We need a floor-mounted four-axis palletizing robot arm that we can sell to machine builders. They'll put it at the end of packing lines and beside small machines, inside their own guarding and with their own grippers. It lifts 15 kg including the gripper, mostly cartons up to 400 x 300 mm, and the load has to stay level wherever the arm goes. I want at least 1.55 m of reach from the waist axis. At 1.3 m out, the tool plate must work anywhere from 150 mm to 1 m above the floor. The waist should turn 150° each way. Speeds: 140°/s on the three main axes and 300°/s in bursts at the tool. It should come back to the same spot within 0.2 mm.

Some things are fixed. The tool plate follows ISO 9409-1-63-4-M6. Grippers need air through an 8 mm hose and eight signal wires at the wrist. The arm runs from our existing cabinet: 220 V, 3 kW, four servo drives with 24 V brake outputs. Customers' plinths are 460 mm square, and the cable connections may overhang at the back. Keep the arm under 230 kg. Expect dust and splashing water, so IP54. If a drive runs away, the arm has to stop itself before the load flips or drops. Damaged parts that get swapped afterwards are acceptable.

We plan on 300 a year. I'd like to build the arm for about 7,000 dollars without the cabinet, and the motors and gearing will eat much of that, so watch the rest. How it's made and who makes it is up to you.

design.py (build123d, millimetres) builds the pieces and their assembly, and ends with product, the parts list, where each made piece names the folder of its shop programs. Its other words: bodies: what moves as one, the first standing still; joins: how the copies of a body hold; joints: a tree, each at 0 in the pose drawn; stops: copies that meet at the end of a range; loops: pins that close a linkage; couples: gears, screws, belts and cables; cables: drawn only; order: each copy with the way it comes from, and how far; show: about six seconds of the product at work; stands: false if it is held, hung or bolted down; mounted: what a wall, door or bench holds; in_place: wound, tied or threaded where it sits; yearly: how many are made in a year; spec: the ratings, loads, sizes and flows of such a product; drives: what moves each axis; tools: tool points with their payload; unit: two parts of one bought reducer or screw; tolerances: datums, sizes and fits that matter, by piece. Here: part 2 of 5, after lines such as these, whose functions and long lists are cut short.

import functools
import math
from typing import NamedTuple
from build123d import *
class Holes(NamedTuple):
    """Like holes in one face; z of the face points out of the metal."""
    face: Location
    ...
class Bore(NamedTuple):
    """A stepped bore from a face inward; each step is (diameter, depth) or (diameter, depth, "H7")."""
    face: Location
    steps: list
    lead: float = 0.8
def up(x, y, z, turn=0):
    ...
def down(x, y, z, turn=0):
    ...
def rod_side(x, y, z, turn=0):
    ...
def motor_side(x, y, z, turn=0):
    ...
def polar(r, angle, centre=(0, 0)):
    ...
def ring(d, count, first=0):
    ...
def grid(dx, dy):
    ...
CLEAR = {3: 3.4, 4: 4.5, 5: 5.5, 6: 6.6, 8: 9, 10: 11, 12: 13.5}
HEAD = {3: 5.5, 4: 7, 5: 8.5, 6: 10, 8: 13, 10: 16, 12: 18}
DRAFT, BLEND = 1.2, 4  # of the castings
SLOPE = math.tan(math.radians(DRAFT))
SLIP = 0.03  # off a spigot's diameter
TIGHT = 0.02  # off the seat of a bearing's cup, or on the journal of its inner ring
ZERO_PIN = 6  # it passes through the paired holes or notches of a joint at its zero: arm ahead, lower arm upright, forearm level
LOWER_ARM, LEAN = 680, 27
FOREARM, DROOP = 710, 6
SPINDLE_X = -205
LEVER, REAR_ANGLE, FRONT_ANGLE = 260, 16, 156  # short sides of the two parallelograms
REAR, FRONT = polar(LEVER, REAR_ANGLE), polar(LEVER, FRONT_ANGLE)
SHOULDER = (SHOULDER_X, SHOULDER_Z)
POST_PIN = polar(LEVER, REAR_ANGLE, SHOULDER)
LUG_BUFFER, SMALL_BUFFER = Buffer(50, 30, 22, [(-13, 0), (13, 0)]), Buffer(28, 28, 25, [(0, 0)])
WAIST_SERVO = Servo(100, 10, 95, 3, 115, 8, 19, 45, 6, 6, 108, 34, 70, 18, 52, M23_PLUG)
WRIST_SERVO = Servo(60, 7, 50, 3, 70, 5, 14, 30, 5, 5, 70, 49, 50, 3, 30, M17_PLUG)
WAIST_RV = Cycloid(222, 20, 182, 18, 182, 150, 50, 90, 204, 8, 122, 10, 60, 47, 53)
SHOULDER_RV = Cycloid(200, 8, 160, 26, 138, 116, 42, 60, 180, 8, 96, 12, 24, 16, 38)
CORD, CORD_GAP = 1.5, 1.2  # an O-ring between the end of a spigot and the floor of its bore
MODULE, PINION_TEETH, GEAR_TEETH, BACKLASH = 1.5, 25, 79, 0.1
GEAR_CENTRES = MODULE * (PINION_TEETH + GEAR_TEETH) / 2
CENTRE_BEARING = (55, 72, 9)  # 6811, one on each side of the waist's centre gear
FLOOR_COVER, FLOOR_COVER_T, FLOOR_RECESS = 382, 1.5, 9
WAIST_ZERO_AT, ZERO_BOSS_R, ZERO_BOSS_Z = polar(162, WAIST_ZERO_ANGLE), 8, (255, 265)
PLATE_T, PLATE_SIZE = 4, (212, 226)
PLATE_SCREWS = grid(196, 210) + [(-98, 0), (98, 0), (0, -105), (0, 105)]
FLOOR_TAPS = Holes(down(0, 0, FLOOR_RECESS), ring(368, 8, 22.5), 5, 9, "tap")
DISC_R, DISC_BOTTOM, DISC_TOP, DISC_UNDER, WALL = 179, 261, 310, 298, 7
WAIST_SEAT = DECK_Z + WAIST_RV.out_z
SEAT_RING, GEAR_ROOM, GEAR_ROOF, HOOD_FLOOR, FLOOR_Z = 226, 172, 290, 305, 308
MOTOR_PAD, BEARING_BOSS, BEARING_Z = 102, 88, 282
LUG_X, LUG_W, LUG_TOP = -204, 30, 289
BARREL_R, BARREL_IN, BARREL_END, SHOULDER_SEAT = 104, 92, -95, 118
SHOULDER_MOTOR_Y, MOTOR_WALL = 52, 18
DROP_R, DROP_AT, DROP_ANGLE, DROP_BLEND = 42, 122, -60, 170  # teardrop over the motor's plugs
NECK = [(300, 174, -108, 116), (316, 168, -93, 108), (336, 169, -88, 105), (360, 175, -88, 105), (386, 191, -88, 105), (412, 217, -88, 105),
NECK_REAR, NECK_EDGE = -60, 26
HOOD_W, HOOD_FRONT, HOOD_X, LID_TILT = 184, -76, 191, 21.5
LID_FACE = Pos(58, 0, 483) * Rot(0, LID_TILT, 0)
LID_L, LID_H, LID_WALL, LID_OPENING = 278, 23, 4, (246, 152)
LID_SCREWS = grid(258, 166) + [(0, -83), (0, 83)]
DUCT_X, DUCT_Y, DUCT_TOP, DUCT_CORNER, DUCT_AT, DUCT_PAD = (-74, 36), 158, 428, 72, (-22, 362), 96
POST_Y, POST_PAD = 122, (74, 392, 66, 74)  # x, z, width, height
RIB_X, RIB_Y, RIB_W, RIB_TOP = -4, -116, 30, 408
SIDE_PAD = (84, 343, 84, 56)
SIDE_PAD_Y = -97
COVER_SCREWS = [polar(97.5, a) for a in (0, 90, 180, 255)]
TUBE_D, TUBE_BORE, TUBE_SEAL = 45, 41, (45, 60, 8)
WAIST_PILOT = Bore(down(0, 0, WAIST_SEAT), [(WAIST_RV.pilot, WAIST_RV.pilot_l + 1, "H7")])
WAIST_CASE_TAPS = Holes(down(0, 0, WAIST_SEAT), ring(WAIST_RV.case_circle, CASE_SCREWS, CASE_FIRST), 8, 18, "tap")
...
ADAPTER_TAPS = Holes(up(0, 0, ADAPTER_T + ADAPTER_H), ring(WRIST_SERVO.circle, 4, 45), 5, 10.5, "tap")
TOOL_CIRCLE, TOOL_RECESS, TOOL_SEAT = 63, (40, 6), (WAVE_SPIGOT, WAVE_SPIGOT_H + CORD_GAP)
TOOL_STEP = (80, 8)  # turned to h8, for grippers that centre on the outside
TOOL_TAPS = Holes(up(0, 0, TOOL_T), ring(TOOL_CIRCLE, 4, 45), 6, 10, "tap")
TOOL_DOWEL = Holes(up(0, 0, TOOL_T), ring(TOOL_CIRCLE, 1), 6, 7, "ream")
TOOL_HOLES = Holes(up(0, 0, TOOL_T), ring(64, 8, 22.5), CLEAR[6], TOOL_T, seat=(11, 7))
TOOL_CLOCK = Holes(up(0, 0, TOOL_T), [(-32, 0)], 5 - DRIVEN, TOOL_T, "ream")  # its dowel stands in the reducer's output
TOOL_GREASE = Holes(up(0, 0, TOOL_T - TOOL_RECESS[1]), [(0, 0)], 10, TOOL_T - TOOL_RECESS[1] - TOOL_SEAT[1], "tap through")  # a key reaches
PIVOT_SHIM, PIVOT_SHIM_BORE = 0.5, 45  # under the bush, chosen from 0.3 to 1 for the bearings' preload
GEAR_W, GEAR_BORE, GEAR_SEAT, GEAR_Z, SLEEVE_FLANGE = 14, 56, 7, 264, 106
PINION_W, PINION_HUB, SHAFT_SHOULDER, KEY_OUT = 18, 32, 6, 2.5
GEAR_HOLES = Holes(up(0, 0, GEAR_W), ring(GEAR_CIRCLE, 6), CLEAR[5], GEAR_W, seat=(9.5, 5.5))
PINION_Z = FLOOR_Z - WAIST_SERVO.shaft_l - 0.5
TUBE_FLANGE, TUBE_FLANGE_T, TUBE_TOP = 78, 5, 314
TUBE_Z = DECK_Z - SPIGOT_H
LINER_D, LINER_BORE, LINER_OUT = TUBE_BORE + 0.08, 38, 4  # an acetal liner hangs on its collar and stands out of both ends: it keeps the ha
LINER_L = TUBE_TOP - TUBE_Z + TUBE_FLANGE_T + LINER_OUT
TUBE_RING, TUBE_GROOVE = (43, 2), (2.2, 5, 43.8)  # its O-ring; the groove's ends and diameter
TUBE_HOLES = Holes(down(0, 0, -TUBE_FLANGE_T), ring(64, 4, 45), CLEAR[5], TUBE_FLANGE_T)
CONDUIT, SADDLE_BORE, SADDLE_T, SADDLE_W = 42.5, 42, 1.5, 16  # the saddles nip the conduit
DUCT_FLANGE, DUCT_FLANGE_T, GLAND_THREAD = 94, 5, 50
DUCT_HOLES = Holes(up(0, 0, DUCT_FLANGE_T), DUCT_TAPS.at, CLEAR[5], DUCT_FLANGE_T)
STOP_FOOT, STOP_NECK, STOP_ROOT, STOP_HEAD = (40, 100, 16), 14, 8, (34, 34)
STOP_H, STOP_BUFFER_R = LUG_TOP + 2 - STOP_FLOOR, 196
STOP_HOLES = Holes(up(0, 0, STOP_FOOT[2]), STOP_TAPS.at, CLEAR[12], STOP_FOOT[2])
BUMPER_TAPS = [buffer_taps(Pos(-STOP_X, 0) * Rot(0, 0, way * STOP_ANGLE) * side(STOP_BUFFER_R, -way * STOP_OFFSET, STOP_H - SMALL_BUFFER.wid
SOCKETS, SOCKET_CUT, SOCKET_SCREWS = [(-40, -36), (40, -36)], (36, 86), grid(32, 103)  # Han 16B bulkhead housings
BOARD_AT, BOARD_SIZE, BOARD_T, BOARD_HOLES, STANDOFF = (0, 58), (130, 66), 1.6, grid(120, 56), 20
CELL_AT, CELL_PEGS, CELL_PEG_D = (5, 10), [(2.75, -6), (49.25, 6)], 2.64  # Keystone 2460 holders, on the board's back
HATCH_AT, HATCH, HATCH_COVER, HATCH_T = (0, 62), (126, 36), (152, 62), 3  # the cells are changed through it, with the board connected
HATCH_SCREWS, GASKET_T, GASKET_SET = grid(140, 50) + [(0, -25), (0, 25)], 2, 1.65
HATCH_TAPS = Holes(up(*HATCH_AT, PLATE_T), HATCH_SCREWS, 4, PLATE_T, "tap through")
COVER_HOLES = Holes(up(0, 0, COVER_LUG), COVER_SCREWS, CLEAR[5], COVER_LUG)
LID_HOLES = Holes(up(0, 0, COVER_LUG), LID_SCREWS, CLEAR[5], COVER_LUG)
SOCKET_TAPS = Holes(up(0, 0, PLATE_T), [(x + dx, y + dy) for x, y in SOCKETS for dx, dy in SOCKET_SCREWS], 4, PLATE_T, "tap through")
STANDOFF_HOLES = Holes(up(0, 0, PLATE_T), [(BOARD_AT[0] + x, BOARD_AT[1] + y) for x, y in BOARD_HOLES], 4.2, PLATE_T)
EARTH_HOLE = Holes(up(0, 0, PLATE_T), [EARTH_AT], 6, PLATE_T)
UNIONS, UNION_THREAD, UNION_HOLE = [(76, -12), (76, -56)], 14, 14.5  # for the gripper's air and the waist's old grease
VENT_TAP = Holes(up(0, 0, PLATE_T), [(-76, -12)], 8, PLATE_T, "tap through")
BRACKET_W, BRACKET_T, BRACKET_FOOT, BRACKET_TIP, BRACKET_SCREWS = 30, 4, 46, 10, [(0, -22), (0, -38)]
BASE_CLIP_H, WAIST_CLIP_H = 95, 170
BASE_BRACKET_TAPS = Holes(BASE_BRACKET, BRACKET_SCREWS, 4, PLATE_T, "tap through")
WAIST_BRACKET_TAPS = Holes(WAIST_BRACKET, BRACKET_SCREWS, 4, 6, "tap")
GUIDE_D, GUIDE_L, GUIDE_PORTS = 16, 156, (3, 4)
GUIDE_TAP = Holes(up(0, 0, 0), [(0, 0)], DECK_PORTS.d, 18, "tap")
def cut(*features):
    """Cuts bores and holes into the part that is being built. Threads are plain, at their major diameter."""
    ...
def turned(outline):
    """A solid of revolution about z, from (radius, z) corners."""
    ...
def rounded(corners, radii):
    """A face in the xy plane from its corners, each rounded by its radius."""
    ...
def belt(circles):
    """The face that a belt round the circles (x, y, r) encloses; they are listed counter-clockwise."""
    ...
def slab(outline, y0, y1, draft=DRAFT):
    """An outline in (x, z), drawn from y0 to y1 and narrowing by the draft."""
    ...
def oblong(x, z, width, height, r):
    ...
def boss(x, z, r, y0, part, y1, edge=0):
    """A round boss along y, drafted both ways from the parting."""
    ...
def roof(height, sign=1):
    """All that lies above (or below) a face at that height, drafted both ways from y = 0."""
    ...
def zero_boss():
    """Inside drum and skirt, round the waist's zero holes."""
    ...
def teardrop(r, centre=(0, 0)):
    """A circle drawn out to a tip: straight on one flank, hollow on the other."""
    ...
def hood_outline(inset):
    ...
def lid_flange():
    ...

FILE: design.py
def neck(inset):
    """Flows from the disc up under the barrel."""
    wires = []
    for z, r, *sides in NECK:
        r, y0, y1, rear = r - inset, sides[0] + inset, sides[1] - inset, NECK_REAR - inset
        a, b = (-math.sqrt(r * r - y0 * y0), y0), (-math.sqrt(r * r - y1 * y1), y1)
        plan = Face(Wire([Edge.make_three_point_arc(b, (-r, 0), a), *Wire.make_polygon([a, (rear + 12, y0 + 10), (rear + 20, 0), (rear + 12, y1 - 14), b], close=False).edges()]))
        wires.append((Pos(0, 0, z) * plan.fillet_2d(NECK_EDGE - inset, plan.vertices().sort_by(Axis.X)[:2])).outer_wire())
    return Solid.make_loft(wires)


def neck_and_barrel():
    flow = neck(0)
    with BuildPart() as part:
        add(boss(*SHOULDER, BARREL_R, BARREL_END, 0, SHOULDER_SEAT))
        add(flow)
        fillet(part.edges(Select.NEW), 2 * BLEND)
    return part.part


@functools.cache
def turntable_outside():
    hood, trunk = hood_outline(0), neck_and_barrel()
    duct = rounded([(DUCT_X[0], DISC_UNDER + 2), (DUCT_X[1], DISC_UNDER + 2), (DUCT_X[1], DUCT_TOP), (DUCT_X[0], DUCT_TOP)], [0, 0, 5, DUCT_CORNER])
    rib = Solid.extrude(Pos(0, 0, HOOD_FLOOR) * belt([(RIB_X, RIB_Y, RIB_W / 2 - 1), (RIB_X, -HOOD_W / 2 + 6, RIB_W / 2)]), (0, 0, 120)) - roof(RIB_TOP + 3)
    with BuildPart() as part:
        add(Solid.revolve(Rot(90, 0, 0) * rounded([(0, DISC_BOTTOM), (DISC_R, DISC_BOTTOM), (DISC_R, DISC_TOP - 7), (DISC_R - 8, DISC_TOP + 1), (0, DISC_TOP + 1)], [0, 0, 6, 0, 0]), 360, Axis.Z))
        add(roof(DISC_TOP), mode=Mode.SUBTRACT)
        add([slab(oblong((LUG_X - 170) / 2, (DISC_BOTTOM + LUG_TOP) / 2 + 1.5, -LUG_X - 170, LUG_TOP - DISC_BOTTOM - 3, 3), 0, way * LUG_W / 2) for way in (1, -1)])
        fillet(part.edges(Select.NEW).filter_by(lambda e: abs(math.hypot(e.center().X, e.center().Y) - DISC_R) < 0.01), 2.5)
        sides = [slab(hood, 0, way * HOOD_W / 2) for way in (1, -1)]
        add([half.fillet(7, [e for e in half.edges() if abs(e.center().Y) > HOOD_W / 2 - 0.1 and not HOOD_FRONT < e.center().X < 160 and e.center().Z > 305]) for half in sides])
        extrude(lid_flange(), -9)
        add(trunk)
        add(slab(teardrop(BARREL_R - 1.5, SHOULDER), BARREL_END + 24, BARREL_END, 0.6))
        add([slab(duct, HOOD_W / 2 - 9, DUCT_Y - 2), boss(*DUCT_AT, DUCT_PAD / 2, DUCT_Y - 4, DUCT_Y - 4, DUCT_Y)])
        add([slab(oblong(*POST_PAD, 5), HOOD_W / 2 - 9, POST_Y), slab(oblong(DUCT_X[1], POST_PAD[1] - 2, 30, POST_PAD[3] - 8, 3), HOOD_W / 2 - 9, POST_Y - 3)])
        add(slab(oblong(*SIDE_PAD, 6), 2 - HOOD_W / 2, SIDE_PAD_Y, 10))
        add(rib)
        fillet(part.edges(Select.NEW).filter_by(lambda e: e.center().Z > DISC_TOP + 9), 1.5 * BLEND)
        tops = part.faces().filter_by(lambda f: f.geom_type == GeomType.PLANE and f.normal_at().Z > 0.99 and DISC_TOP - 5 < f.center().Z < DISC_TOP and f.center().X < GEAR_CENTRES)
        fillet(tops.edges().filter_by(lambda e: e.length < DISC_R and abs(e.center().Y) > 1), 3)
        add(turned([(0, WAIST_SEAT), (SEAT_RING / 2 + 4, WAIST_SEAT), (SEAT_RING / 2 + 4, DISC_BOTTOM + 1), (0, DISC_BOTTOM + 1)]))
    return part.part


@functools.cache
def turntable_underside():
    """The hollow inside the skirt, and the grease room of the waist gears."""
    skirt = rounded([(SEAT_RING / 2 - 1, WAIST_SEAT - 9), (DISC_R - WALL, WAIST_SEAT - 9), (DISC_R - WALL - 1.5, DISC_UNDER), (SEAT_RING / 2 + 1, DISC_UNDER)], [0, 0, 5, 5])
    gears = rounded([(0, WAIST_SEAT - 9), (GEAR_ROOM / 2 + 1, WAIST_SEAT - 9), (GEAR_ROOM / 2, GEAR_ROOF + 2), (BEARING_BOSS / 2 + 1, GEAR_ROOF + 2), (BEARING_BOSS / 2, BEARING_Z), (0, BEARING_Z)], [0, 0, 5, 3, 0, 0])
    skirt, gears = (Solid.revolve(Rot(90, 0, 0) * section, 360, Axis.Z) for section in (skirt, gears))
    return [skirt - Solid.extrude(Pos(0, 0, ZERO_BOSS_Z[1]) * zero_boss(), (0, 0, DISC_TOP - ZERO_BOSS_Z[1])), gears]


@functools.cache
def turntable_room():
    """Hood, neck, cable duct and the motor's side of the barrel: one room."""
    hood, flow = hood_outline(WALL), neck(WALL)
    with BuildPart() as part:
        add([slab(hood, 0, way * (HOOD_W / 2 - WALL)) for way in (1, -1)])
        add(flow)
        add(slab(oblong(DUCT_AT[0], DUCT_AT[1], 84, 84, 36), 60, DUCT_Y - 12))
        extrude(LID_FACE * Pos(0, 0, 9) * oblong(0, 0, *LID_OPENING, 14), -30)
        add(boss(*SHOULDER, BARREL_R - 2, BARREL_END, 0, SHOULDER_SEAT), mode=Mode.SUBTRACT)
        add(Pos(-200, -200, HOOD_FLOOR - 20) * Solid.make_box(400, 400, 20), mode=Mode.SUBTRACT)
        extrude(Pos(0, 0, HOOD_FLOOR - 1) * oblong(GEAR_CENTRES, 0, MOTOR_PAD, MOTOR_PAD, 9), FLOOR_Z - HOOD_FLOOR + 1, mode=Mode.SUBTRACT)
        add(SHOULDER_MOTOR_FACE * turned([(0, 0), (BARREL_IN - 6, 0), (BARREL_IN - 6, -2), (BARREL_IN - 2, -2), (BARREL_IN + 1, 2), (BARREL_IN + 2, 120), (BARREL_IN, 128), (BARREL_IN, 156), (0, 156)]))
        add(slab(belt([(*polar(40, DROP_ANGLE, SHOULDER), 52), (*polar(DROP_AT, DROP_ANGLE, SHOULDER), DROP_R - 11)]), BARREL_END - 9, 20, 0))
    return part.part


def shoulder_gear_room():
    depth = SHOULDER_SEAT - SHOULDER_MOTOR_Y - MOTOR_WALL
    return SHOULDER_FACE * turned([(0, 9), (77, 9), (76, -depth + 14), (62, -depth), (0, -depth)])


def make_turntable():
    with BuildPart() as part:
        add(turntable_outside())
        add([*turntable_underside(), turntable_room(), shoulder_gear_room()], mode=Mode.SUBTRACT)
        cut(WAIST_PILOT, TUBE_SEAT, WAIST_MOTOR_BORE, SHOULDER_PILOT, SHOULDER_MOTOR_BORE, DUCT_BORE)
        cut(WAIST_CASE_TAPS, WAIST_MOTOR_TAPS, WAIST_GREASE, HOOD_PORTS, SHOULDER_CASE_TAPS, SHOULDER_MOTOR_TAPS, COVER_TAPS, LID_TAPS,
            DUCT_TAPS, POST_TAPS, POST_PINS, SIDE_TAPS, EYE_TAP, RIB_TAP, BARREL_TAP, SHOULDER_GREASE, WAIST_BRACKET_TAPS, WAIST_CASE_DOWEL, SHOULDER_CASE_DOWEL, TURNTABLE_ZERO)
    return part.part


# Covers

def cover_body(inset):
    side, top = COVER_R - COVER_SIDE * SLOPE * 1.5, COVER_R - COVER_BEVEL
    rows = [(0, COVER_R - inset), (COVER_SIDE - inset / 4, side - inset), (COVER_H - inset, top - 0.6 * inset)]
    body = Solid.make_loft([(Pos(0, 0, z) * teardrop(r)).outer_wire() for z, r in rows], ruled=True)
    return body.fillet(8 - inset, body.faces().sort_by(Axis.Z)[-1].edges())


def notch(point, outward, r, z, height):
    """A scallop for a screw's head, open to the outside."""
    far = polar(30, outward, point)
    return Solid.extrude_taper(Pos(0, 0, z) * belt([(*point, r), (*far, r + 3)]), (0, 0, height), -DRAFT)


@functools.cache
def cover_shape(inset):
    """The outside, or with the wall as inset the room in it."""
    with BuildPart() as part:
        add(cover_body(inset))
        add([notch(p, math.degrees(math.atan2(p[1], p[0])), 6 + inset, 0 if inset else COVER_LUG, COVER_H) for p in COVER_SCREWS], mode=Mode.SUBTRACT)
    return part.part


def make_shoulder_cover():
    with BuildPart() as part:
        add(cover_shape(0))
        add(cover_shape(COVER_WALL), mode=Mode.SUBTRACT)
        cut(COVER_HOLES)
    return part.part


@functools.cache
def lid_shape(inset):
    ways = [math.degrees(math.atan2(math.copysign(1, y), math.copysign(bool(x), x))) for x, y in LID_SCREWS]
    with BuildPart() as part:
        extrude(oblong(0, 0, LID_L - 2 * inset, HOOD_W - 2 * inset, 12 - inset), LID_H - inset, taper=3)
        fillet(part.edges().group_by(Axis.Z)[-1], 9 - inset)
        add([notch(p, a, 6.5 + inset, 0 if inset else COVER_LUG, LID_H) for p, a in zip(LID_SCREWS, ways)], mode=Mode.SUBTRACT)
    return part.part


def make_waist_lid():
    with BuildPart() as part:
        add(lid_shape(0))
        add(lid_shape(LID_WALL), mode=Mode.SUBTRACT)
        cut(LID_HOLES)
    return part.part


# Rod post

@functools.cache
def post_casting():
    x, z = POST_PIN
    left, right, low, high = x - POST_W / 2, POST_PAD[0] + POST_PAD[2] / 2, POST_PAD[1] - POST_PAD[3] / 2, POST_PAD[1] + POST_PAD[3] / 2
    outline = rounded([(left, low), (right, low), (right, high), (x + POST_W / 2, high + 14), (x + POST_W / 2, z), (left, z)], [5, 5, 8, 20, 0, 0])
    with BuildPart() as part:
        add([slab(outline, POST_Y + POST_T / 2, y, 3) for y in (POST_Y + 2, POST_Y + POST_T)])
        add(slab(oblong((left + right) / 2, POST_PAD[1], right - left - 2, POST_PAD[3] - 2, 5), POST_Y + 3, POST_Y, 3))
        add(boss(x, z, BOSS_R, BOSS_NEAR, POST_Y + POST_T / 2, BOSS_NEAR + POST_BOSS))
        fillet(part.edges(Select.NEW), BLEND)
    return part.part


def make_rod_post():
    with BuildPart() as part:
        add(post_casting())
        cut(*POST_SEAT, POST_HOLES, POST_PIN_HOLES)
    return part.part


# Lower arm

def arm_loft(wall):
    wires = []
    for s, inner, outer, half in ARM_ROWS:
        w, lean = half - wall, half * SLOPE
        y0, y1 = inner + wall, outer - wall
        corners = [(0, y0), (w, y0 + lean), (w, y1 - lean), (0, y1), (-w, y1 - lean), (-w, y0 + lean)]
        small, large = (max(r - wall, 3) for r in ARM_EDGES)
        wires.append((Pos(0, 0, s) * rounded(corners, [0, small, large, 0, large, small])).outer_wire())
    return Solid.make_loft(wires)


def hub(z, r, y0, y1, edge):
    """A hub along y, rounded on its outer side."""
    return Pos(0, 0, z) * Solid.revolve(rounded([(0, y0), (r, y0), (r, y1), (0, y1)], [0, 0, edge, 0]), 360, Axis.Y)


def pad_plan(s, width, height):
    """It narrows both ways from the parting."""
    x, y, lean = width / 2, height / 2, width / 2 * SLOPE
    return rounded([(-x, s - y + lean), (0, s - y), (x, s - y + lean), (x, s + y - lean), (0, s + y), (-x, s + y - lean)], [6, 0, 6, 6, 0, 6])


def tail():
    """It leaves the hub clear of the stop ring, and hooks round it toward the turntable."""
    (inner, outer), (tip, neck_y, shoulder, top), (root, half), t = TAIL_R, TAIL_Y, TAIL_ROOT, TAIL_T / 2
    side = rounded([(root, neck_y), (inner, neck_y), (inner, tip), (outer, tip), (outer, shoulder), (HUB_R, top), (root, top)], [0, 3, 3, 3, 12, 0, 0])
    with BuildPart() as part:
        add(slab(rounded([(root, -half), (outer, -t), (outer, t), (root, half)], [0] * 4), neck_y, top, 0))
        add(slab(oblong(sum(TAIL_R) / 2, 0, outer - inner + 12, TAIL_T, 0), tip, neck_y, 0))
        extrude(side, half, both=True, mode=Mode.INTERSECT)
    return part.part

def flank_pad():
    face = Plane.YZ.offset(-FLANK_X).location * oblong(FLANK_AT[1], LOWER_ARM - FLANK_AT[0], *FLANK_PAD[::-1], 4)
    return Solid.extrude_taper(face, (FLANK_X, 0, 0), -DRAFT) & Pos(-FLANK_X, HEAD_Y[0], LOWER_ARM / 2) * Solid.make_box(ARM_EDGES[1], HEAD_Y[1] - HEAD_Y[0], LOWER_ARM)


def hub_pad():
    section = Plane.YZ.location * oblong(HUB_PAD_Y, 6 - HUB_PAD_R, HUB_PAD[1], 12, 2)
    return [Solid.extrude_taper(section if way > 0 else -section, (way * HUB_PAD[0] / 2, 0, 0), DRAFT) for way in (1, -1)]


@functools.cache
def lower_arm_outside():
    with BuildPart() as part:
        add(arm_loft(0))
        add([hub(0, HUB_R, *HUB_Y, 9), hub(LOWER_ARM, HEAD_R, *HEAD_Y, 6)])
        fillet(part.edges(Select.NEW), BLEND)
        for s, y in ARM_SADDLES:
            add(slab(pad_plan(s, *SADDLE_PAD), y - 14, y, 0))
        add(slab(pad_plan(*MARK_PAD), MARK_Y + 6, MARK_Y, 0))
        add([tail(), flank_pad(), *hub_pad()])
    return part.part


@functools.cache
def lower_arm_room():
    with BuildPart() as part:
        add(arm_loft(ARM_WALL))
        add([hub(0, HUB_R + 1, 100, 240, 1), hub(LOWER_ARM, HEAD_R + 1, 20, 160, 1), hub(LOWER_ARM - ELBOW_ZERO_R, ZERO_BOSS_R, 20, 160, 1)], mode=Mode.SUBTRACT)
        add([motor_side(0, y, s) * Solid.make_cylinder(d / 2, 42) for (s, d), y in zip(ARM_PORTS, PORT_Y)])
    return part.part


def make_lower_arm():
    with BuildPart() as part:
        add(lower_arm_outside())
        add(lower_arm_room(), mode=Mode.SUBTRACT)
        cut(HUB_DISH_BORE, HUB_RECESS, HEAD_RECESS, HEAD_POCKET)
        cut(HUB_HOLES, HUB_GREASE, DISH_TAP, HUB_PAD_TAPS, HUB_DOWEL, HUB_ZERO, HEAD_HOLES, HEAD_DOWEL, HEAD_ZERO, STUB_TAPS, *ARM_SADDLE_TAPS, MARK_TAPS, *TAIL_TAPS)
    return part.part


# Forearm

def forearm_loft(wall):
    wires = []
    for s, w, h in FORE_ROWS:
        w, h, lean = w - wall, h - wall, w * SLOPE
        quarter = [(w, h - lean)] if wall else [(w, h - LIP[1] - LIP[0]), (w + LIP[0], h - LIP[1]), (w + LIP[0], h - lean)]
        radii = [5] if wall else [0, 0, 3]
        half = [(y, -z) for y, z in quarter[::-1]] + quarter
        corners = half + [(0, h)] + [(-y, -z) for y, z in half] + [(0, -h)]
        wires.append((Plane.YZ.offset(-s).location * rounded(corners, (radii[::-1] + radii + [0]) * 2)).outer_wire())
    return Solid.make_loft(wires)


def on_plan(place, *points):
    """Points of a placed frame, seen along y."""
    return [(p.X, p.Z) for p in ((place * Pos(*point)).position for point in points)]


def forearm_lug():
    face = on_plan(CLOSING_TAPS.face, *[(FLANK_AT[1] - LUG_Y[0], way * (LUG_BUFFER.width / 2 + 3), 0) for way in (1, -1)])
    near, far = sorted(face, reverse=True)
    nose = [(-LUG_CHIN[0], LUG_CHIN[1]), (-LUG_NOSE[0], LUG_CHIN[1]), (-LUG_NOSE[0], LUG_NOSE[1])]
    plan = rounded([near, far, *nose, (-LUG_S[1], LUG_TOP_Z), (-LUG_S[0], LUG_TOP_Z), (-LUG_S[0], near[1] + 3)], [3] * 8)
    shelf = [(-SHELF_S[1], 0), (-SHELF_S[1], SHELF_Z), (-SHELF_S[0], SHELF_Z), (-SHELF_S[0], 0)]
    step = slab(rounded(shelf + [(0, 0), (0, ELBOW_R), (-LEVER, ELBOW_R), (-LEVER, 0)], [0, 3, 3, 0, 0, 0, 0, 0]), LUG_Y[1], SHELF_Y + 1, -DRAFT)
    with BuildPart() as part:
        add(slab(plan, LUG_Y[0], SHELF_Y))
        add(step.fillet(BLEND, step.edges().group_by(Axis.Y)[0]), mode=Mode.SUBTRACT)
    return part.part


@functools.cache
def forearm_outside():
    with BuildPart() as part:
        add(forearm_loft(0))
        add([boss(0, 0, ELBOW_R, ELBOW_Y[0], 0, ELBOW_Y[1], 3), boss(-FOREARM, 0, NOSE_R, -NOSE_Y, 0, NOSE_Y)])
        for s, y in FORE_PADS:
            add(slab(oblong(-s, 0, FORE_PAD[0] + 3, FORE_PAD[1] + 3, 14), y + 6, y, 15))
        add(slab(oblong(-FORE_SADDLE[0], FORE_SADDLE[2], SADDLE_PAD[1], SADDLE_PAD[0] - 2, 6), FORE_SADDLE[1] - 8, FORE_SADDLE[1], 5))
        add([taps.face * turned([(0, 0), (6, 0), (7, -4), (0, -4)]) for taps in FORE_CLIP_TAPS])
        add(forearm_lug())
    return part.part


def forearm_port(s, d, rim):
    """Through both sides, bevelled at each mouth; it runs on outside as the core's print."""
    half = [(d / 2, rim - PORT_BEVEL), (d / 2 + PORT_BEVEL, rim), (d / 2 + PORT_BEVEL - 0.6, rim + 26), (0, rim + 26)]
    return rod_side(-s, 0, 0) * turned([(r, -y) for r, y in half[::-1]] + [(d / 2 + 0.8, 0)] + half)


@functools.cache
def forearm_room():
    with BuildPart() as part:
        add(forearm_loft(FORE_WALL))
        add([boss(0, 0, ELBOW_R - 3, -90, 0, 90), boss(-FOREARM, 0, NOSE_R - 6, -90, 0, 90)], mode=Mode.SUBTRACT)
        gusset = rounded([(LUG_Y[0], GUSSET_Z), (LUG_Y[0], ELBOW_R), (-LUG_Y[0], ELBOW_R), (-LUG_Y[0], LUG_TOP_Z)], [0] * 4)
        extrude(Plane.YZ.offset(-sum(LUG_S) / 2).location * gusset, GUSSET_T / 2, both=True, mode=Mode.SUBTRACT)
        add([forearm_port(*port) for port in FORE_PORTS])
    return part.part


def elbow_dish():
    depth = ELBOW_MOTOR_Y - ELBOW_Y[0]
    return ELBOW_MOTOR_FACE * turned([(0, 0), (ELBOW_DISH / 2 - 6, 0), (ELBOW_DISH / 2 - 5, -2), (ELBOW_DISH / 2 - 2, -2), (ELBOW_DISH / 2, 2), (ELBOW_DISH / 2 + 2, depth + 9), (0, depth + 9)])


def make_forearm():
    with BuildPart() as part:
        add(forearm_outside())
        add([forearm_room(), elbow_dish()], mode=Mode.SUBTRACT)
        cut(ELBOW_PILOT, ELBOW_MOTOR_BORE, *NOSE_BORES, SWITCH_WAY)
        cut(ELBOW_CASE_TAPS, ELBOW_MOTOR_TAPS, *ELBOW_GREASE, *FORE_PAD_TAPS, FORE_SADDLE_TAPS, *FORE_CLIP_TAPS, ELBOW_CASE_DOWEL, FOREARM_ZERO, FORE_TOP_TAP, CLOSING_TAPS, RISE_TAPS, SWITCH_TAP)
    return part.part


# Rocker

def vane():
    edge = Rot(0, VANE_ANGLE, 0) * Pos(-SWITCH_R, 0, 0)
    plan = rounded(on_plan(edge, *[(x, 0, z + VANE[1] / 2) for x, z in grid(*VANE)]), [4] * 4)
    return [slab(plan, ROCKER_Y, y, 2) for y in (SWITCH_Y + SWITCH_GAP, ROCKER_Y + 2)]


def striker():
    """The ledge and its rib lie within the outline of the top bar."""
    def under_edge(x, depth=0):
        return (x, FRONT[1] + (x - FRONT[0]) * (FRONT[1] - REAR[1]) / (FRONT[0] - REAR[0]) + ROCKER_EDGE - STRIKER_INSET - depth)

    far, near = on_plan(STRIKER_FACE, *[(x, ROCKER_Y - STRIKER_FACE.position.Y, 0) for x in STRIKER_ENDS])
    ledge = slab(rounded([far, near, under_edge(near[0]), under_edge(far[0])], [BLEND] * 4), ROCKER_Y, STRIKER_Y)
    plan = [under_edge(FRONT[0], 1), under_edge(FRONT[0], STRIKER_RIB_W), under_edge(far[0], STRIKER_RIB_W - 2), (far[0], far[1] + 1), (near[0], near[1] + 1),
            under_edge(STRIKER_RIB_END, STRIKER_RIB_W), under_edge(STRIKER_RIB_END, 1)]
    ramp = Plane(Pos(near[0], STRIKER_RIB_Y) * Rot(0, 0, STRIKER_RAMP) * rod_side(0, 0, 0))
    return [ledge, slab(rounded(plan, [BLEND] * 7), ROCKER_Y, STRIKER_RIB_Y).split(ramp)]


@functools.cache
def rocker_casting():
    def outline(inset):
        return belt([(0, 0, ROCKER_HUB_R - 3 - inset), (*REAR, ROCKER_EDGE - inset), (*FRONT, ROCKER_EDGE - inset)])

    with BuildPart() as part:
        add([slab(outline(0), ROCKER_Y, ROCKER_Y + way * ROCKER_T / 2, 4) for way in (1, -1)])
        for way in (1, -1):
            add(slab(outline(ROCKER_RIM), ROCKER_Y + way * (ROCKER_T / 2 + 0.5), ROCKER_Y + way * ROCKER_WEB / 2, 30), mode=Mode.SUBTRACT)
        add(boss(0, 0, ROCKER_HUB_R, ROCKER_HUB_Y[0], ROCKER_Y, ROCKER_HUB_Y[1]))
        add([boss(*at, BOSS_R, BOSS_NEAR, ROCKER_Y, BOSS_NEAR + ROCKER_BOSS) for at in (REAR, FRONT)])
        fillet(part.edges().filter_by(lambda e: abs(abs(e.center().Y - ROCKER_Y) - ROCKER_WEB / 2) < 0.01), 1.5)
        for way in (1, -1):
            add([slab(rounded(*window), ROCKER_Y, ROCKER_Y + way * ROCKER_T, -8) for window in ROCKER_WINDOWS], mode=Mode.SUBTRACT)
        webs = part.faces().filter_by(Plane.XZ).filter_by(lambda f: abs(abs(f.center().Y - ROCKER_Y) - ROCKER_WEB / 2) < 0.01)
        fillet([edge for web in webs for window in web.inner_wires() for edge in window.edges()], 1.5)
        add(striker() + vane())
    return part.part


def make_rocker():
    with BuildPart() as part:
        add(rocker_casting())
        cut(ROCKER_BORE, ROCKER_CAP_TAPS, *ROCKER_SEATS[0], *ROCKER_SEATS[1])
        chamfer(part.edges().filter_by(GeomType.CIRCLE).filter_by(lambda e: abs(2 * e.radius - ROCKER_BEARING[1]) < 0.1).sort_by(Axis.Y)[-1], ROCKER_BORE.lead)
        add(rod_side(0, CIRCLIP_Y, 0) * Solid.make_cylinder(CIRCLIP_GROOVE[0] / 2, CIRCLIP_GROOVE[1]), mode=Mode.SUBTRACT)
    return part.part


# Wrist housing

def wrist_plan(r, rear, low, high):
    return Solid.extrude(Pos(0, 0, low) * belt([(SPINDLE_X, 0, r), (rear, 0, r)]), (0, 0, high - low))


@functools.cache
def wrist_outside():
    nose, under = SPINDLE_X - 80, polar(CHEEK_R - 1, -60)
    horn = [(nose, WRIST_BOTTOM + 1), (WRIST_KINK, WRIST_BOTTOM + 1), under, polar(CHEEK_R - 1, 100), (-98, 20), polar(BOSS_R - 2, 48, FRONT), (nose, FRONT[1])]
    with BuildPart() as part:
        add([slab(rounded(horn, [0, 6, 0, 0, 30, 0, 0]), 0, way * 60) for way in (1, -1)])
        add(wrist_plan(WRIST_Y, 60, WRIST_BOTTOM - 9, 150), mode=Mode.INTERSECT)
        add(boss(0, 0, CHEEK_R, -WRIST_Y - 1, 0, WRIST_Y + 1))
        add(SPINDLE_FACE * turned([(0, 0), (ADAPTER_D / 2, 0), (ADAPTER_D / 2, -8), (WRIST_Y - 1, -14), (0, -14)]))
    return part.part


def horn_wall():
    """The wall on the rod side thickens toward the horn, clear of the motor and of the forearm's swing."""
    thin, thick = WRIST_Y - WRIST_WALL + 1, WRIST_Y - HORN_WALL
    plan = rounded([(SPINDLE_X - 80, thick), (-110, thick), (-62, thin), (-62, 70), (SPINDLE_X - 80, 70)], [0, 40, 0, 0, 0])
    section = rounded([(thin, WRIST_FLOOR + 6), (70, WRIST_FLOOR + 6), (70, 170), (thick - 9, 170), (thick - 9, 6)], [0] * 5)
    return Solid.extrude(Pos(0, 0, WRIST_FLOOR) * plan, (0, 0, 260)) & Solid.extrude(Plane.YZ.location * section, (SPINDLE_X - 80, 0, 0))


@functools.cache
def wrist_room():
    """Open above, on the motor side, and to the rear, where the forearm's nose lies between the cheeks."""
    nose = SPINDLE_X - 80
    low = [(nose, WRIST_RIM), *WRIST_EDGE, (0, 140), (nose, 140)]
    slant = Plane.YZ.offset(nose).location * rounded(NOSE_SLANT + [(58, 150), (-90, 150), (-90, WRIST_RIM - 2)], [0, 90, 40, 0, 0, 0, 0])
    floor = [(nose, WRIST_FLOOR), (WRIST_KINK - 4, WRIST_FLOOR), (-58, -60), (-50, -90), (90, -90), (90, 160), (nose, 160)]
    with BuildPart() as part:
        add(wrist_plan(WRIST_Y - WRIST_WALL, 120, -120, 170))
        add(slab(rounded(floor, [0, 10, 3, 0, 0, 0, 0]), -60, 60, 0), mode=Mode.INTERSECT)
        fillet(part.edges().filter_by(GeomType.CIRCLE).sort_by(Axis.X).filter_by(lambda e: abs(e.center().Z - WRIST_FLOOR) < 0.01)[0], 2.5)
        add([boss(0, 0, CHEEK_R + 1, CHEEK_IN, CHEEK_IN, 70), boss(0, 0, CHEEK_R + 1, -70, -CHEEK_IN, -CHEEK_IN)], mode=Mode.SUBTRACT)
        add([slab(rounded(low, [0, 12, 0, 0, 0]), NOSE_SLANT[0][0], -70, -DRAFT), Solid.extrude(slant, (SPINDLE_X - nose - 20, 0, 0))])
        add(horn_wall(), mode=Mode.SUBTRACT)
    return part.part


def horn_boss():
    return boss(*FRONT, BOSS_R + 1, HORN_NEAR - HORN_BOSS, HORN_NEAR - HORN_BOSS, HORN_NEAR)


@functools.cache
def wrist_casting():
    with BuildPart() as part:
        add(wrist_outside())
        add([wrist_room(), slab(rounded(*HORN_WINDOW), 30, 70, -3)], mode=Mode.SUBTRACT)
        add(horn_boss())
    return part.part


def make_wrist_housing():
    with BuildPart() as part:
        add(wrist_casting())
        cut(SPINDLE_BORE, *CHEEK_BORES, SPINDLE_TAPS, *CHEEK_TAPS, TIE_TAP, *HORN_SEAT, SPINDLE_DOWEL, AIR_TAP, TOOL_SOCKET_TAP, WRIST_DRAIN, WRIST_CLIP_TAP)
    return part.part


# Turned pieces. A profile lists (radius, z) corners from the axis round to the axis, or round a bore.

def chamfered(corners):
    """Corners (radius, z) or (radius, z, chamfer) with their chamfers worked in."""
    out = []
    for a, b, c in zip(corners[-1:] + corners[:-1], corners, corners[1:] + corners[:1]):
        size = b[2] if len(b) > 2 else 0
        out += [tuple(b[i] + (n[i] - b[i]) * size / math.dist(n[:2], b[:2]) for i in (0, 1)) for n in (a, c)] if size else [b]
    return out


def spun(corners, *features):
    with BuildPart() as part:
        with BuildSketch(Plane.XZ):
            Polygon(*chamfered(corners), align=None)
        revolve(axis=Axis.Z)
        if features:
            cut(*features)
    return part.part


def pin_end(boss_length):
    return -(boss_length + BOSS_GAP + PIN_LIP + EYE_BEARING[2] - 0.4)


def pin_profile(boss_length):
    shoulder, r, journal = -(boss_length + BOSS_GAP + PIN_LIP), (PIN_D - SLIP) / 2, EYE_BEARING[0] / 2
    return [(0, PIN_CAP_T), (PIN_CAP / 2, PIN_CAP_T, 1), (PIN_CAP / 2, 0), (r, 0), (r, shoulder, 0.4), (journal, shoulder), (journal, pin_end(boss_length), 0.6), (0, pin_end(boss_length))]


def pin_tap(boss_length):
    return Holes(down(0, 0, pin_end(boss_length)), [(0, 0)], 8, 14, "tap")


def make_post_pin():
    return spun(pin_profile(POST_BOSS), PIN_HOLES, pin_tap(POST_BOSS))


def make_rocker_pin():
    return spun(pin_profile(ROCKER_BOSS), PIN_HOLES, pin_tap(ROCKER_BOSS))


def make_horn_pin():
    return spun(pin_profile(HORN_BOSS), PIN_HOLES, pin_tap(HORN_BOSS))


EYE_SPIGOT = EYE_W - EYE_LIP - EYE_RACE - 0.2
EYE_CAP = [(EYE_CAP_BORE / 2, EYE_CAP_T, 0.5), (EYE_CAP_D / 2, EYE_CAP_T, 0.5), (EYE_CAP_D / 2, 0), (EYE_BEARING[1] / 2 - 0.05, 0), (EYE_BEARING[1] / 2 - 0.05, -EYE_SPIGOT, 0.5), (EYE_CAP_BORE / 2, -EYE_SPIGOT)]
EYE_CAP_HOLES = Holes(up(0, 0, EYE_CAP_T), EYE_TAPS.at, CLEAR[4], EYE_CAP_T, seat=(7.5, 4))


def make_eye_cap():
    return spun(EYE_CAP, EYE_CAP_HOLES)


STUD_THREAD, STUD_L = ROD_END - STUD_COLLAR - STUD_TIP, ROD_END - STUD_TIP
STUD_RELIEF = (STUD_THREAD - 4, STUD_THREAD, ROD_THREAD - 2.4)  # from, to, diameter
STUD = [(0, 0), (ROD_THREAD / 2, 0, 1.2), (ROD_THREAD / 2, STUD_RELIEF[0]), (STUD_RELIEF[2] / 2, STUD_RELIEF[0]), (STUD_RELIEF[2] / 2, STUD_THREAD), (ROD_D / 2, STUD_THREAD, 1), (ROD_D / 2, STUD_L),
        (ROD_D / 2 - ROD_WALL - 0.1, STUD_L), (ROD_D / 2 - ROD_WALL - 0.1, STUD_L + STUD_SPIGOT, 1), (0, STUD_L + STUD_SPIGOT)]


def make_rod_stud():
    across, length = STUD_FLATS
    with BuildPart() as part:
        add(spun(STUD))
        with Locations(*[(way * (across + ROD_D) / 2, 0, STUD_THREAD) for way in (1, -1)]):
            Box(ROD_D, ROD_D, 2 * length, mode=Mode.SUBTRACT)
    return part.part


def make_left_rod_stud():
    """Its thread is left-handed, so that turning the tube sets the rod's length."""
    return make_rod_stud()


def tube(outer, bore, length, start=0):
    return spun([(bore / 2, start), (outer / 2, start), (outer / 2, start + length), (bore / 2, start + length)])


def bearing_ring(outer, bore, width, inner):
    a, b = (0.3, 0) if inner else (0, 0.3)
    return spun([(bore / 2, 0, a), (outer / 2, 0, b), (outer / 2, width, b), (bore / 2, width, a)])


def make_rear_rod_tube():
    return tube(ROD_D, ROD_D - 2 * ROD_WALL, LOWER_ARM - 2 * ROD_END)


def make_top_rod_tube():
    return tube(ROD_D, ROD_D - 2 * ROD_WALL, FOREARM - 2 * ROD_END)


def rod_eye_blank():
    with BuildPart() as part:
        Cylinder(EYE_D / 2, EYE_W)
        with BuildSketch(Plane.XY):
            Polygon((0, 0), (SHANK_L, 0), (SHANK_L, SHANK_D / 2), (42, SHANK_D / 2), (26, EYE_W / 2 - 1), (0, EYE_W / 2 - 1), align=None)
        revolve(axis=Axis.X)
    return part.part


def make_rod_eye():
    with BuildPart() as part:
        add(rod_eye_blank())
        cut(EYE_BORE, EYE_TAPS, SHANK_TAP)
    return part.part


def make_left_rod_eye():
    """Its thread is left-handed."""
    return make_rod_eye()


STUB_NUT = STUB_SHOULDER + 2 * (ROCKER_BEARING[2] + SPACER_T) + CIRCLIP_T - HEAD_Y[1]
STUB_RELIEF = (STUB_NUT + 1, STUB_NUT - 2, ROCKER_BEARING[0] - 2.4)
STUB = [(0, -4), ((STUB_PILOT - SLIP) / 2, -4, 0.8), ((STUB_PILOT - SLIP) / 2, 0), (STUB_FLANGE / 2, 0), (STUB_FLANGE / 2, STUB_FLANGE_T, 1), (ROCKER_SEAL[0] / 2, STUB_FLANGE_T),
        (ROCKER_SEAL[0] / 2, STUB_SHOULDER - HEAD_Y[1], 0.5), (ROCKER_BEARING[0] / 2, STUB_SHOULDER - HEAD_Y[1]), (ROCKER_BEARING[0] / 2, STUB_RELIEF[1]), (STUB_RELIEF[2] / 2, STUB_RELIEF[1]),
        (STUB_RELIEF[2] / 2, STUB_RELIEF[0]), (ROCKER_BEARING[0] / 2, STUB_RELIEF[0]), (ROCKER_BEARING[0] / 2, STUB_END - HEAD_Y[1], 1.2), (0, STUB_END - HEAD_Y[1])]


def make_rocker_stub():
    return spun(STUB, STUB_HOLES)


ROCKER_SPACER = [(SPACER_BORE / 2, 0, 0.3), (SPACER_D / 2, 0, 0.3), (SPACER_D / 2, SPACER_T, 0.3), (SPACER_BORE / 2, SPACER_T, 0.3)]


def make_rocker_spacer():
    return spun(ROCKER_SPACER)


ROCKER_CAP = [(0, ROCKER_CAP_T), (ROCKER_CAP_D / 2, ROCKER_CAP_T, 1), (ROCKER_CAP_D / 2, 0), (ROCKER_BEARING[1] / 2 - 0.05, 0), (ROCKER_BEARING[1] / 2 - 0.05, -ROCKER_CAP_SPIGOT, 0.4),
              (NUT_RECESS[0] / 2, -ROCKER_CAP_SPIGOT, 0.5), (NUT_RECESS[0] / 2, NUT_RECESS[1] - ROCKER_CAP_SPIGOT), (0, NUT_RECESS[1] - ROCKER_CAP_SPIGOT)]


def make_rocker_cap():
    return spun(ROCKER_CAP, ROCKER_CAP_HOLES)


CHEEK_Y = WRIST_Y + 1
CONE_Y = NOSE_Y - NOSE_DEPTH + PIVOT_BEARING[2]
BUSH_RECESS, PIVOT_THREAD, PIVOT_PITCH = 7, 20, 1
PIVOT_NUT = 2 * CHEEK_Y - BUSH_RECESS
PIVOT_RELIEF = (0.5 - PIVOT_NUT, 3 - PIVOT_NUT, PIVOT_THREAD - 1.6)
BUSH_Y = CHEEK_Y + PIVOT_SHIM
WRIST_SHAFT = [(0, PIVOT_CAP_T), (PIVOT_CAP / 2, PIVOT_CAP_T, 1), (PIVOT_CAP / 2, 0), ((PIVOT_SEAT - SLIP) / 2, 0), ((PIVOT_SEAT - SLIP) / 2, CONE_Y - CHEEK_Y, 0.8), (PIVOT_BEARING[0] / 2, CONE_Y - CHEEK_Y),
               (PIVOT_BEARING[0] / 2, -CONE_Y - CHEEK_Y), ((PIVOT_BEARING[0] - SLIP) / 2, -CONE_Y - CHEEK_Y - 0.5), ((PIVOT_BEARING[0] - SLIP) / 2, PIVOT_RELIEF[1], 0.8), (PIVOT_RELIEF[2] / 2, PIVOT_RELIEF[1]),
               (PIVOT_RELIEF[2] / 2, PIVOT_RELIEF[0]), (PIVOT_THREAD / 2, PIVOT_RELIEF[0]), (PIVOT_THREAD / 2, -PIVOT_NUT - 10, 1.2), (0, -PIVOT_NUT - 10)]

WRIST_BUSH = [(19.5, PIVOT_CAP_T, 1), (PIVOT_CAP / 2, PIVOT_CAP_T, 1), (PIVOT_CAP / 2, 0), ((BUSH_SEAT - SLIP) / 2, 0), ((BUSH_SEAT - SLIP) / 2, CHEEK_IN - BUSH_Y, 0.8), ((PIVOT_SEAT - SLIP) / 2, CHEEK_IN - BUSH_Y),
              ((PIVOT_SEAT - SLIP) / 2, CONE_Y - BUSH_Y, 0.8), (PIVOT_BEARING[0] / 2, CONE_Y - BUSH_Y, 0.5), (PIVOT_BEARING[0] / 2, -BUSH_RECESS - PIVOT_SHIM), (19.5, -BUSH_RECESS - PIVOT_SHIM)]


def make_wrist_shaft():
    return spun(WRIST_SHAFT, PIVOT_CAP_HOLES, SHAFT_JACK_TAPS)


def make_wrist_bush():
    return spun(WRIST_BUSH, PIVOT_CAP_HOLES, BUSH_JACK_TAPS)


def make_pivot_shim():
    with BuildPart() as part:
        with BuildSketch():
            Circle(PIVOT_CAP / 2)
            Circle(PIVOT_SHIM_BORE / 2, mode=Mode.SUBTRACT)
            with Locations(*PIVOT_CAP_HOLES.at):
                Circle(PIVOT_CAP_HOLES.d / 2, mode=Mode.SUBTRACT)
        extrude(amount=PIVOT_SHIM)
    return part.part


ADAPTER_TOP = ADAPTER_T + ADAPTER_H
MOTOR_RECESS, WAVE_RECESS, SEAL_FLOOR = WRIST_SERVO.pilot_h + CORD_GAP, WAVE_SPIGOT_H + CORD_GAP, ADAPTER_TOP - WRIST_SEAL_DEPTH
ADAPTER = [(WAVE_PILOT / 2, 0, 0.5), (ADAPTER_D / 2, 0, 1), (ADAPTER_D / 2, ADAPTER_T, 1), ((ADAPTER_PILOT - SLIP) / 2, ADAPTER_T), ((ADAPTER_PILOT - SLIP) / 2, ADAPTER_TOP, 0.8),
           (WRIST_SERVO.pilot / 2, ADAPTER_TOP, 0.5), (WRIST_SERVO.pilot / 2, ADAPTER_TOP - MOTOR_RECESS), (WRIST_SEAL[1] / 2, ADAPTER_TOP - MOTOR_RECESS, 0.8), (WRIST_SEAL[1] / 2, SEAL_FLOOR),
           (WRIST_SEAL[1] / 2 - 2, SEAL_FLOOR), (WRIST_SEAL[1] / 2 - 2, WAVE_RECESS), (WAVE_PILOT / 2, WAVE_RECESS)]


def make_wrist_adapter():
    return spun(ADAPTER, ADAPTER_HOLES, ADAPTER_TAPS, ADAPTER_DOWEL)


TOOL = [(WAVE_SPIGOT / 2, 0, 0.5), (TOOL_D / 2, 0, 0.6), (TOOL_D / 2, TOOL_T - TOOL_STEP[1], 0.6), ((TOOL_STEP[0] - SLIP) / 2, TOOL_T - TOOL_STEP[1]),
        ((TOOL_STEP[0] - SLIP) / 2, TOOL_T, 0.6), (TOOL_RECESS[0] / 2, TOOL_T, 0.5), (TOOL_RECESS[0] / 2, TOOL_T - TOOL_RECESS[1]), (0, TOOL_T - TOOL_RECESS[1]),
        (0, TOOL_SEAT[1]), (WAVE_SPIGOT / 2, TOOL_SEAT[1])]
TOOL_NOTCH = Holes(up(0, 0, TOOL_T), [NOTCH_AT], ZERO_PIN, TOOL_T)


def make_tool_flange():
    return spun(TOOL, TOOL_TAPS, TOOL_DOWEL, TOOL_HOLES, TOOL_GREASE, TOOL_CLOCK, TOOL_NOTCH)


TUBE_PILOT = WAIST_RV.hollow - 0.1
CABLE_TUBE = [(TUBE_BORE / 2, -TUBE_FLANGE_T, 0.5), (TUBE_FLANGE / 2, -TUBE_FLANGE_T, 0.5), (TUBE_FLANGE / 2, 0), (TUBE_PILOT / 2, 0),
              (TUBE_PILOT / 2, TUBE_GROOVE[0]), (TUBE_GROOVE[2] / 2, TUBE_GROOVE[0]), (TUBE_GROOVE[2] / 2, TUBE_GROOVE[1]), (TUBE_PILOT / 2, TUBE_GROOVE[1]), (TUBE_PILOT / 2, 7), (TUBE_D / 2, 9),
              (TUBE_D / 2, TUBE_TOP - TUBE_Z, 0.8), (TUBE_BORE / 2, TUBE_TOP - TUBE_Z, 0.3)]


def make_cable_tube():
    return spun(CABLE_TUBE, TUBE_HOLES)


TUBE_LINER = [(LINER_BORE / 2, -LINER_L, 0.8), (LINER_D / 2, -LINER_L, 0.4), (LINER_D / 2, 0), (TUBE_D / 2, 0), (TUBE_D / 2, LINER_OUT, 0.5), (LINER_BORE / 2, LINER_OUT, 2.5)]


def make_tube_liner():
    return spun(TUBE_LINER)


HARNESS_GUIDE = [(0, -GUIDE_L), (GUIDE_D / 2, -GUIDE_L, 2), (GUIDE_D / 2, 0, 0.5), (0, 0)]


def make_harness_guide():
    return spun(HARNESS_GUIDE, GUIDE_TAP)


DUCT_PLATE = [(GLAND_THREAD / 2, 0), (DUCT_FLANGE / 2, 0), (DUCT_FLANGE / 2, DUCT_FLANGE_T, 1), (GLAND_THREAD / 2, DUCT_FLANGE_T)]


def make_conduit_flange():
    return spun(DUCT_PLATE, DUCT_HOLES)


# Waist gears

def gear_outline(teeth):
    """Involute teeth of 20 degrees; one stands on +x."""
    pitch_r = MODULE * teeth / 2
    base, root, tip = pitch_r * math.cos(math.radians(20)), pitch_r - 1.25 * MODULE, pitch_r + MODULE

    def half(r):
        pressure = math.acos(min(base / r, 1))
        return math.degrees((math.pi * MODULE / 2 - BACKLASH) / (2 * pitch_r) + math.tan(math.radians(20)) - math.radians(20) - math.tan(pressure) + pressure)

    radii, edges = (root, pitch_r - 0.2 * MODULE, tip), []
    for k in range(teeth):
        at, step = 360 * k / teeth, 360 / teeth
        rising, falling = [polar(r, at - half(r)) for r in radii], [polar(r, at + half(r)) for r in radii[::-1]]
        edges += [Edge.make_three_point_arc(*rising), Edge.make_line(rising[-1], falling[0]), Edge.make_three_point_arc(*falling), Edge.make_line(falling[-1], polar(root, at + step - half(root)))]
    return Face(Wire(edges))


def keyway(motor, low, high, play=0.3):
    return Pos(0, -motor.key / 2, low) * Solid.make_box(motor.shaft / 2 + KEY_OUT + play, motor.key, high - low)


GEAR_R, PINION_R = MODULE * (GEAR_TEETH + 2) / 2, MODULE * (PINION_TEETH + 2) / 2
PINION_L = FLOOR_Z - SHAFT_SHOULDER - PINION_Z
GEAR_JOURNAL, GEAR_SHOULDER = CENTRE_BEARING[0] + TIGHT, BEARING_Z - GEAR_Z
GEAR_TOP = GEAR_SHOULDER + CENTRE_BEARING[2]
GEAR_HUB = [(CENTRE_BEARING[0] / 2 + 2.5, GEAR_W), (CENTRE_BEARING[0] / 2 + 2.5, GEAR_SHOULDER), (GEAR_JOURNAL / 2, GEAR_SHOULDER), (GEAR_JOURNAL / 2, GEAR_TOP, 0.8)]
GEAR_HOLLOW = [(WAIST_RV.hollow / 2, GEAR_TOP, 0.5), (WAIST_RV.hollow / 2, GEAR_SEAT), (GEAR_BORE / 2, GEAR_SEAT), (GEAR_BORE / 2, 0, 0.5)]
GEAR_BLANK = [(GEAR_R, 0), (GEAR_R, GEAR_W), *GEAR_HUB, *GEAR_HOLLOW]
PINION_BLANK = [(WAIST_SERVO.shaft / 2, 0), (PINION_R, 0), (PINION_R, PINION_W), (PINION_HUB / 2, PINION_W), (PINION_HUB / 2, PINION_L, 0.5), (WAIST_SERVO.shaft / 2, PINION_L, 0.5)]


def make_centre_gear():
    with BuildPart() as part:
        extrude(gear_outline(GEAR_TEETH), GEAR_W, dir=(0, 0, 1))
        add(turned([(0, GEAR_W), (GEAR_R, GEAR_W), (GEAR_R, GEAR_TOP), (0, GEAR_TOP)]))
        add(turned(chamfered([(GEAR_R + 1, 0), (GEAR_R + 1, GEAR_W), *GEAR_HUB, *GEAR_HOLLOW])), mode=Mode.INTERSECT)
        cut(GEAR_HOLES)
    return part.part


def make_waist_pinion():
    with BuildPart() as part:
        extrude(gear_outline(PINION_TEETH), PINION_W, dir=(0, 0, 1))
        add(turned(chamfered([(0, PINION_W), (PINION_HUB / 2, PINION_W), (PINION_HUB / 2, PINION_L, 0.5), (0, PINION_L)])))
        cut(Bore(up(0, 0, PINION_L), [(WAIST_SERVO.shaft, PINION_L, "H7")], 0.5))
        add(keyway(WAIST_SERVO, 0, PINION_L), mode=Mode.SUBTRACT)
    return part.part


# Stops, sheet pieces and board

def ear(angle, way, span):
    """Its face stands where the buffer's does at that angle of the tail; root and back run out into the ring."""
    face, rim = TAIL_T / 2 + LUG_BUFFER.height - EAR_H / 2 * SLOPE, SHOULDER_RV.flange_d / 2
    last = math.degrees(math.asin(face / rim)) + span
    corners = [(rim - 20, 0), (rim - 2, 0), (rim - 2, face), (TAIL_R[1], face), (TAIL_R[1], face + EAR_TIP), polar(EAR_R + 9, last), polar(rim - 20, last)]
    return Rot(0, 0, angle) * rounded([(x, way * y) for x, y in corners], [0, 0, EAR_ROOT, 3, 10, 4, 0])


@functools.cache
def stop_ring_casting():
    rim = SHOULDER_RV.flange_d / 2
    with BuildPart() as part:
        Cone(rim, rim - RING_T * SLOPE, RING_T, align=(Align.CENTER, Align.CENTER, Align.MIN))
        add([Solid.extrude_taper(ear(*at), (0, 0, EAR_H), DRAFT) for at in EARS])
        add(Solid.revolve(Rot(90, 0, 0) * rounded([(0, RING_T), (EAR_R, RING_T), (EAR_R + 0.5, EAR_H), (0, EAR_H)], [0, BLEND, 0, 0]), 360, Axis.Z), mode=Mode.SUBTRACT)
    return part.part


def make_shoulder_stop_ring():
    with BuildPart() as part:
        add(stop_ring_casting())
        cut(RING_PILOT, RING_HOLES, RING_DOWEL, RING_ZERO)
    return part.part


def make_waist_stop():
    length, width, foot = STOP_FOOT
    chin = STOP_H - STOP_HEAD[1]
    half = [(width / 2, 0), (width / 2, foot), (STOP_NECK / 2, foot), (STOP_NECK / 2, chin), (STOP_HEAD[0] / 2, chin), (STOP_HEAD[0] / 2, STOP_H)]
    radii = [0, 0, STOP_ROOT, STOP_ROOT, 0, 0]
    flank = oblong(0, 0, width, 2 * (BUMPER_TAPS[0].face.position.Z - chin + STOP_ROOT), 0)
    with BuildPart() as part:
        with BuildSketch(Plane.YZ):
            add(rounded(half + [(-y, z) for y, z in half[::-1]], radii + radii[::-1]))
        extrude(amount=length / 2, both=True)
        for taps in BUMPER_TAPS:
            extrude(taps.face * flank, STOP_HEAD[0], mode=Mode.SUBTRACT)
        cut(STOP_HOLES, *BUMPER_TAPS)
    return part.part


FLOOR_HOLES = Holes(up(0, 0, FLOOR_COVER_T), FLOOR_TAPS.at, CLEAR[5], FLOOR_COVER_T)


def make_floor_cover():
    with BuildPart() as part:
        Cylinder(FLOOR_COVER / 2, FLOOR_COVER_T, align=(Align.CENTER, Align.CENTER, Align.MIN))
        cut(FLOOR_HOLES)
    return part.part


def make_connector_plate():
    with BuildPart() as part:
        with BuildSketch():
            RectangleRounded(*PLATE_SIZE, 5)
            with Locations(*SOCKETS):
                RectangleRounded(*SOCKET_CUT, 3, mode=Mode.SUBTRACT)
            with Locations(*PLATE_SCREWS):
                Circle(CLEAR[5] / 2, mode=Mode.SUBTRACT)
            with Locations(*UNIONS):
                Circle(UNION_HOLE / 2, mode=Mode.SUBTRACT)
            with Locations(HATCH_AT):
                RectangleRounded(*HATCH, 3, mode=Mode.SUBTRACT)
        extrude(amount=PLATE_T)
        cut(SOCKET_TAPS, STANDOFF_HOLES, EARTH_HOLE, BASE_BRACKET_TAPS, VENT_TAP, HATCH_TAPS)
    return part.part


def hatch_outline():
    with BuildSketch() as outline:
        RectangleRounded(*HATCH_COVER, 5)
        with Locations(*HATCH_SCREWS):
            Circle(CLEAR[4] / 2, mode=Mode.SUBTRACT)
    return outline.face()


def make_battery_cover():
    with BuildPart() as part:
        extrude(hatch_outline(), HATCH_T)
    return part.part


def make_battery_gasket():
    with BuildPart() as part:
        extrude(hatch_outline(), GASKET_T)
        extrude(oblong(0, 0, *HATCH, 3), GASKET_T, mode=Mode.SUBTRACT)
    return part.part


def bracket(clip_h):
    t, top = BRACKET_T, clip_h + BRACKET_TIP
    section = rounded([(-BRACKET_FOOT, 0), (0, 0), (0, top), (-t, top), (-t, t), (-BRACKET_FOOT, t)], [0, 2 * t, 0, 0, t, 0])
    with BuildPart() as part:
        extrude(Plane.YZ.location * section, BRACKET_W / 2, both=True)
        fillet(part.edges().filter_by(Axis.Z).group_by(Axis.Y)[0] + part.edges().filter_by(Axis.Y).group_by(Axis.Z)[-1], 3)
        cut(Holes(up(0, 0, t), BRACKET_SCREWS, CLEAR[4], t), Holes(rod_side(0, 0, clip_h), [(0, 0)], CLEAR[5], t))
    return part.part


def make_base_harness_bracket():
    return bracket(BASE_CLIP_H)


def make_waist_harness_bracket():
    return bracket(WAIST_CLIP_H)


SADDLE_END, SADDLE_BEND = 37, 1.5


def make_conduit_saddle():
    r, t = SADDLE_BORE / 2, SADDLE_T
    with BuildPart() as part:
        with BuildSketch(Plane.XZ):
            add(rounded([(-SADDLE_END, 0), (-r, 0), (-r, r), (-r - t, r), (-r - t, t), (-SADDLE_END, t)], [0, SADDLE_BEND + t, 0, 0, SADDLE_BEND, 0]))
            mirror(about=Plane.YZ)
            add(Face(Wire([Edge.make_three_point_arc((-r, r), (0, 2 * r), (r, r)), Edge.make_line((r, r), (r + t, r)),
                           Edge.make_three_point_arc((r + t, r), (0, 2 * r + t), (-r - t, r)), Edge.make_line((-r - t, r), (-r, r))])))
        extrude(amount=SADDLE_W / 2, both=True)
        fillet(part.edges().filter_by(Axis.Z).filter_by(lambda e: abs(e.center().X) > SADDLE_END - 0.1), 3)
        cut(Holes(up(0, 0, t), [(-SADDLE_SPAN / 2, 0), (SADDLE_SPAN / 2, 0)], CLEAR[5], t))
    return part.part


def make_encoder_board():
    with BuildPart() as part:
        with BuildSketch():
            Rectangle(*BOARD_SIZE)
            with Locations(*BOARD_HOLES):
                Circle(1.6, mode=Mode.SUBTRACT)
            with Locations(*[(way * (CELL_AT[0] + x), CELL_AT[1] + way * y) for way in (1, -1) for x, y in CELL_PEGS]):
                Circle(CELL_PEG_D / 2, mode=Mode.SUBTRACT)
        extrude(amount=BOARD_T)
    return part.part


# Bought: servo motors. The shaft points to +z from the flange's face; the plugs stand on +x.

def motor_section(m, relieved=True):
    with BuildSketch() as section:
        Rectangle(m.frame, m.frame)
        chamfer(section.vertices(), m.frame * 0.075)
        if relieved:
            add([belt([(*p, HEAD[m.screw] / 2 + 1.5), (*(1.4 * v for v in p), HEAD[m.screw] / 2 + 4)]) for p in ring(m.circle, 4, 45)], mode=Mode.SUBTRACT)
    return section.face()


def power_socket(m):
    return Pos(m.frame / 2, m.plug.aside, m.plug.nose / 2 + 8 - m.stator_l) * Rot(0, 90, 0)


def encoder_socket(m):
    return Pos(m.frame / 2, 12, 12 - m.stator_l - m.brake_l) * Rot(0, 90, 0)


def stack(m):
    """Where the laminations begin and end."""
    return -m.flange - 14, 12 - m.stator_l


def motor_stator(m):
    body, relieved = motor_section(m, False), motor_section(m)
    with BuildPart() as part:
        extrude(body, -m.flange)
        extrude(Pos(0, 0, -m.flange) * relieved, m.flange - m.stator_l)
        add(Solid.make_cylinder(m.pilot / 2 - 0.01, m.pilot_h))
        r, seat = m.shaft / 2 + 3.2, m.shaft / 2 + 11
        add(turned([(0, 9), (r, 9), (r, -3), (seat, -3), (seat, -m.flange - 6), (m.frame * 0.4, -m.flange - 6), (m.frame * 0.4, -m.stator_l), (0, -m.stator_l)]), mode=Mode.SUBTRACT)
        cut(Holes(up(0, 0, 0), ring(m.circle, 4, 45), CLEAR[m.screw], m.flange), Holes(power_socket(m), [(0, 0)], m.plug.nose, 4))
    return part.part
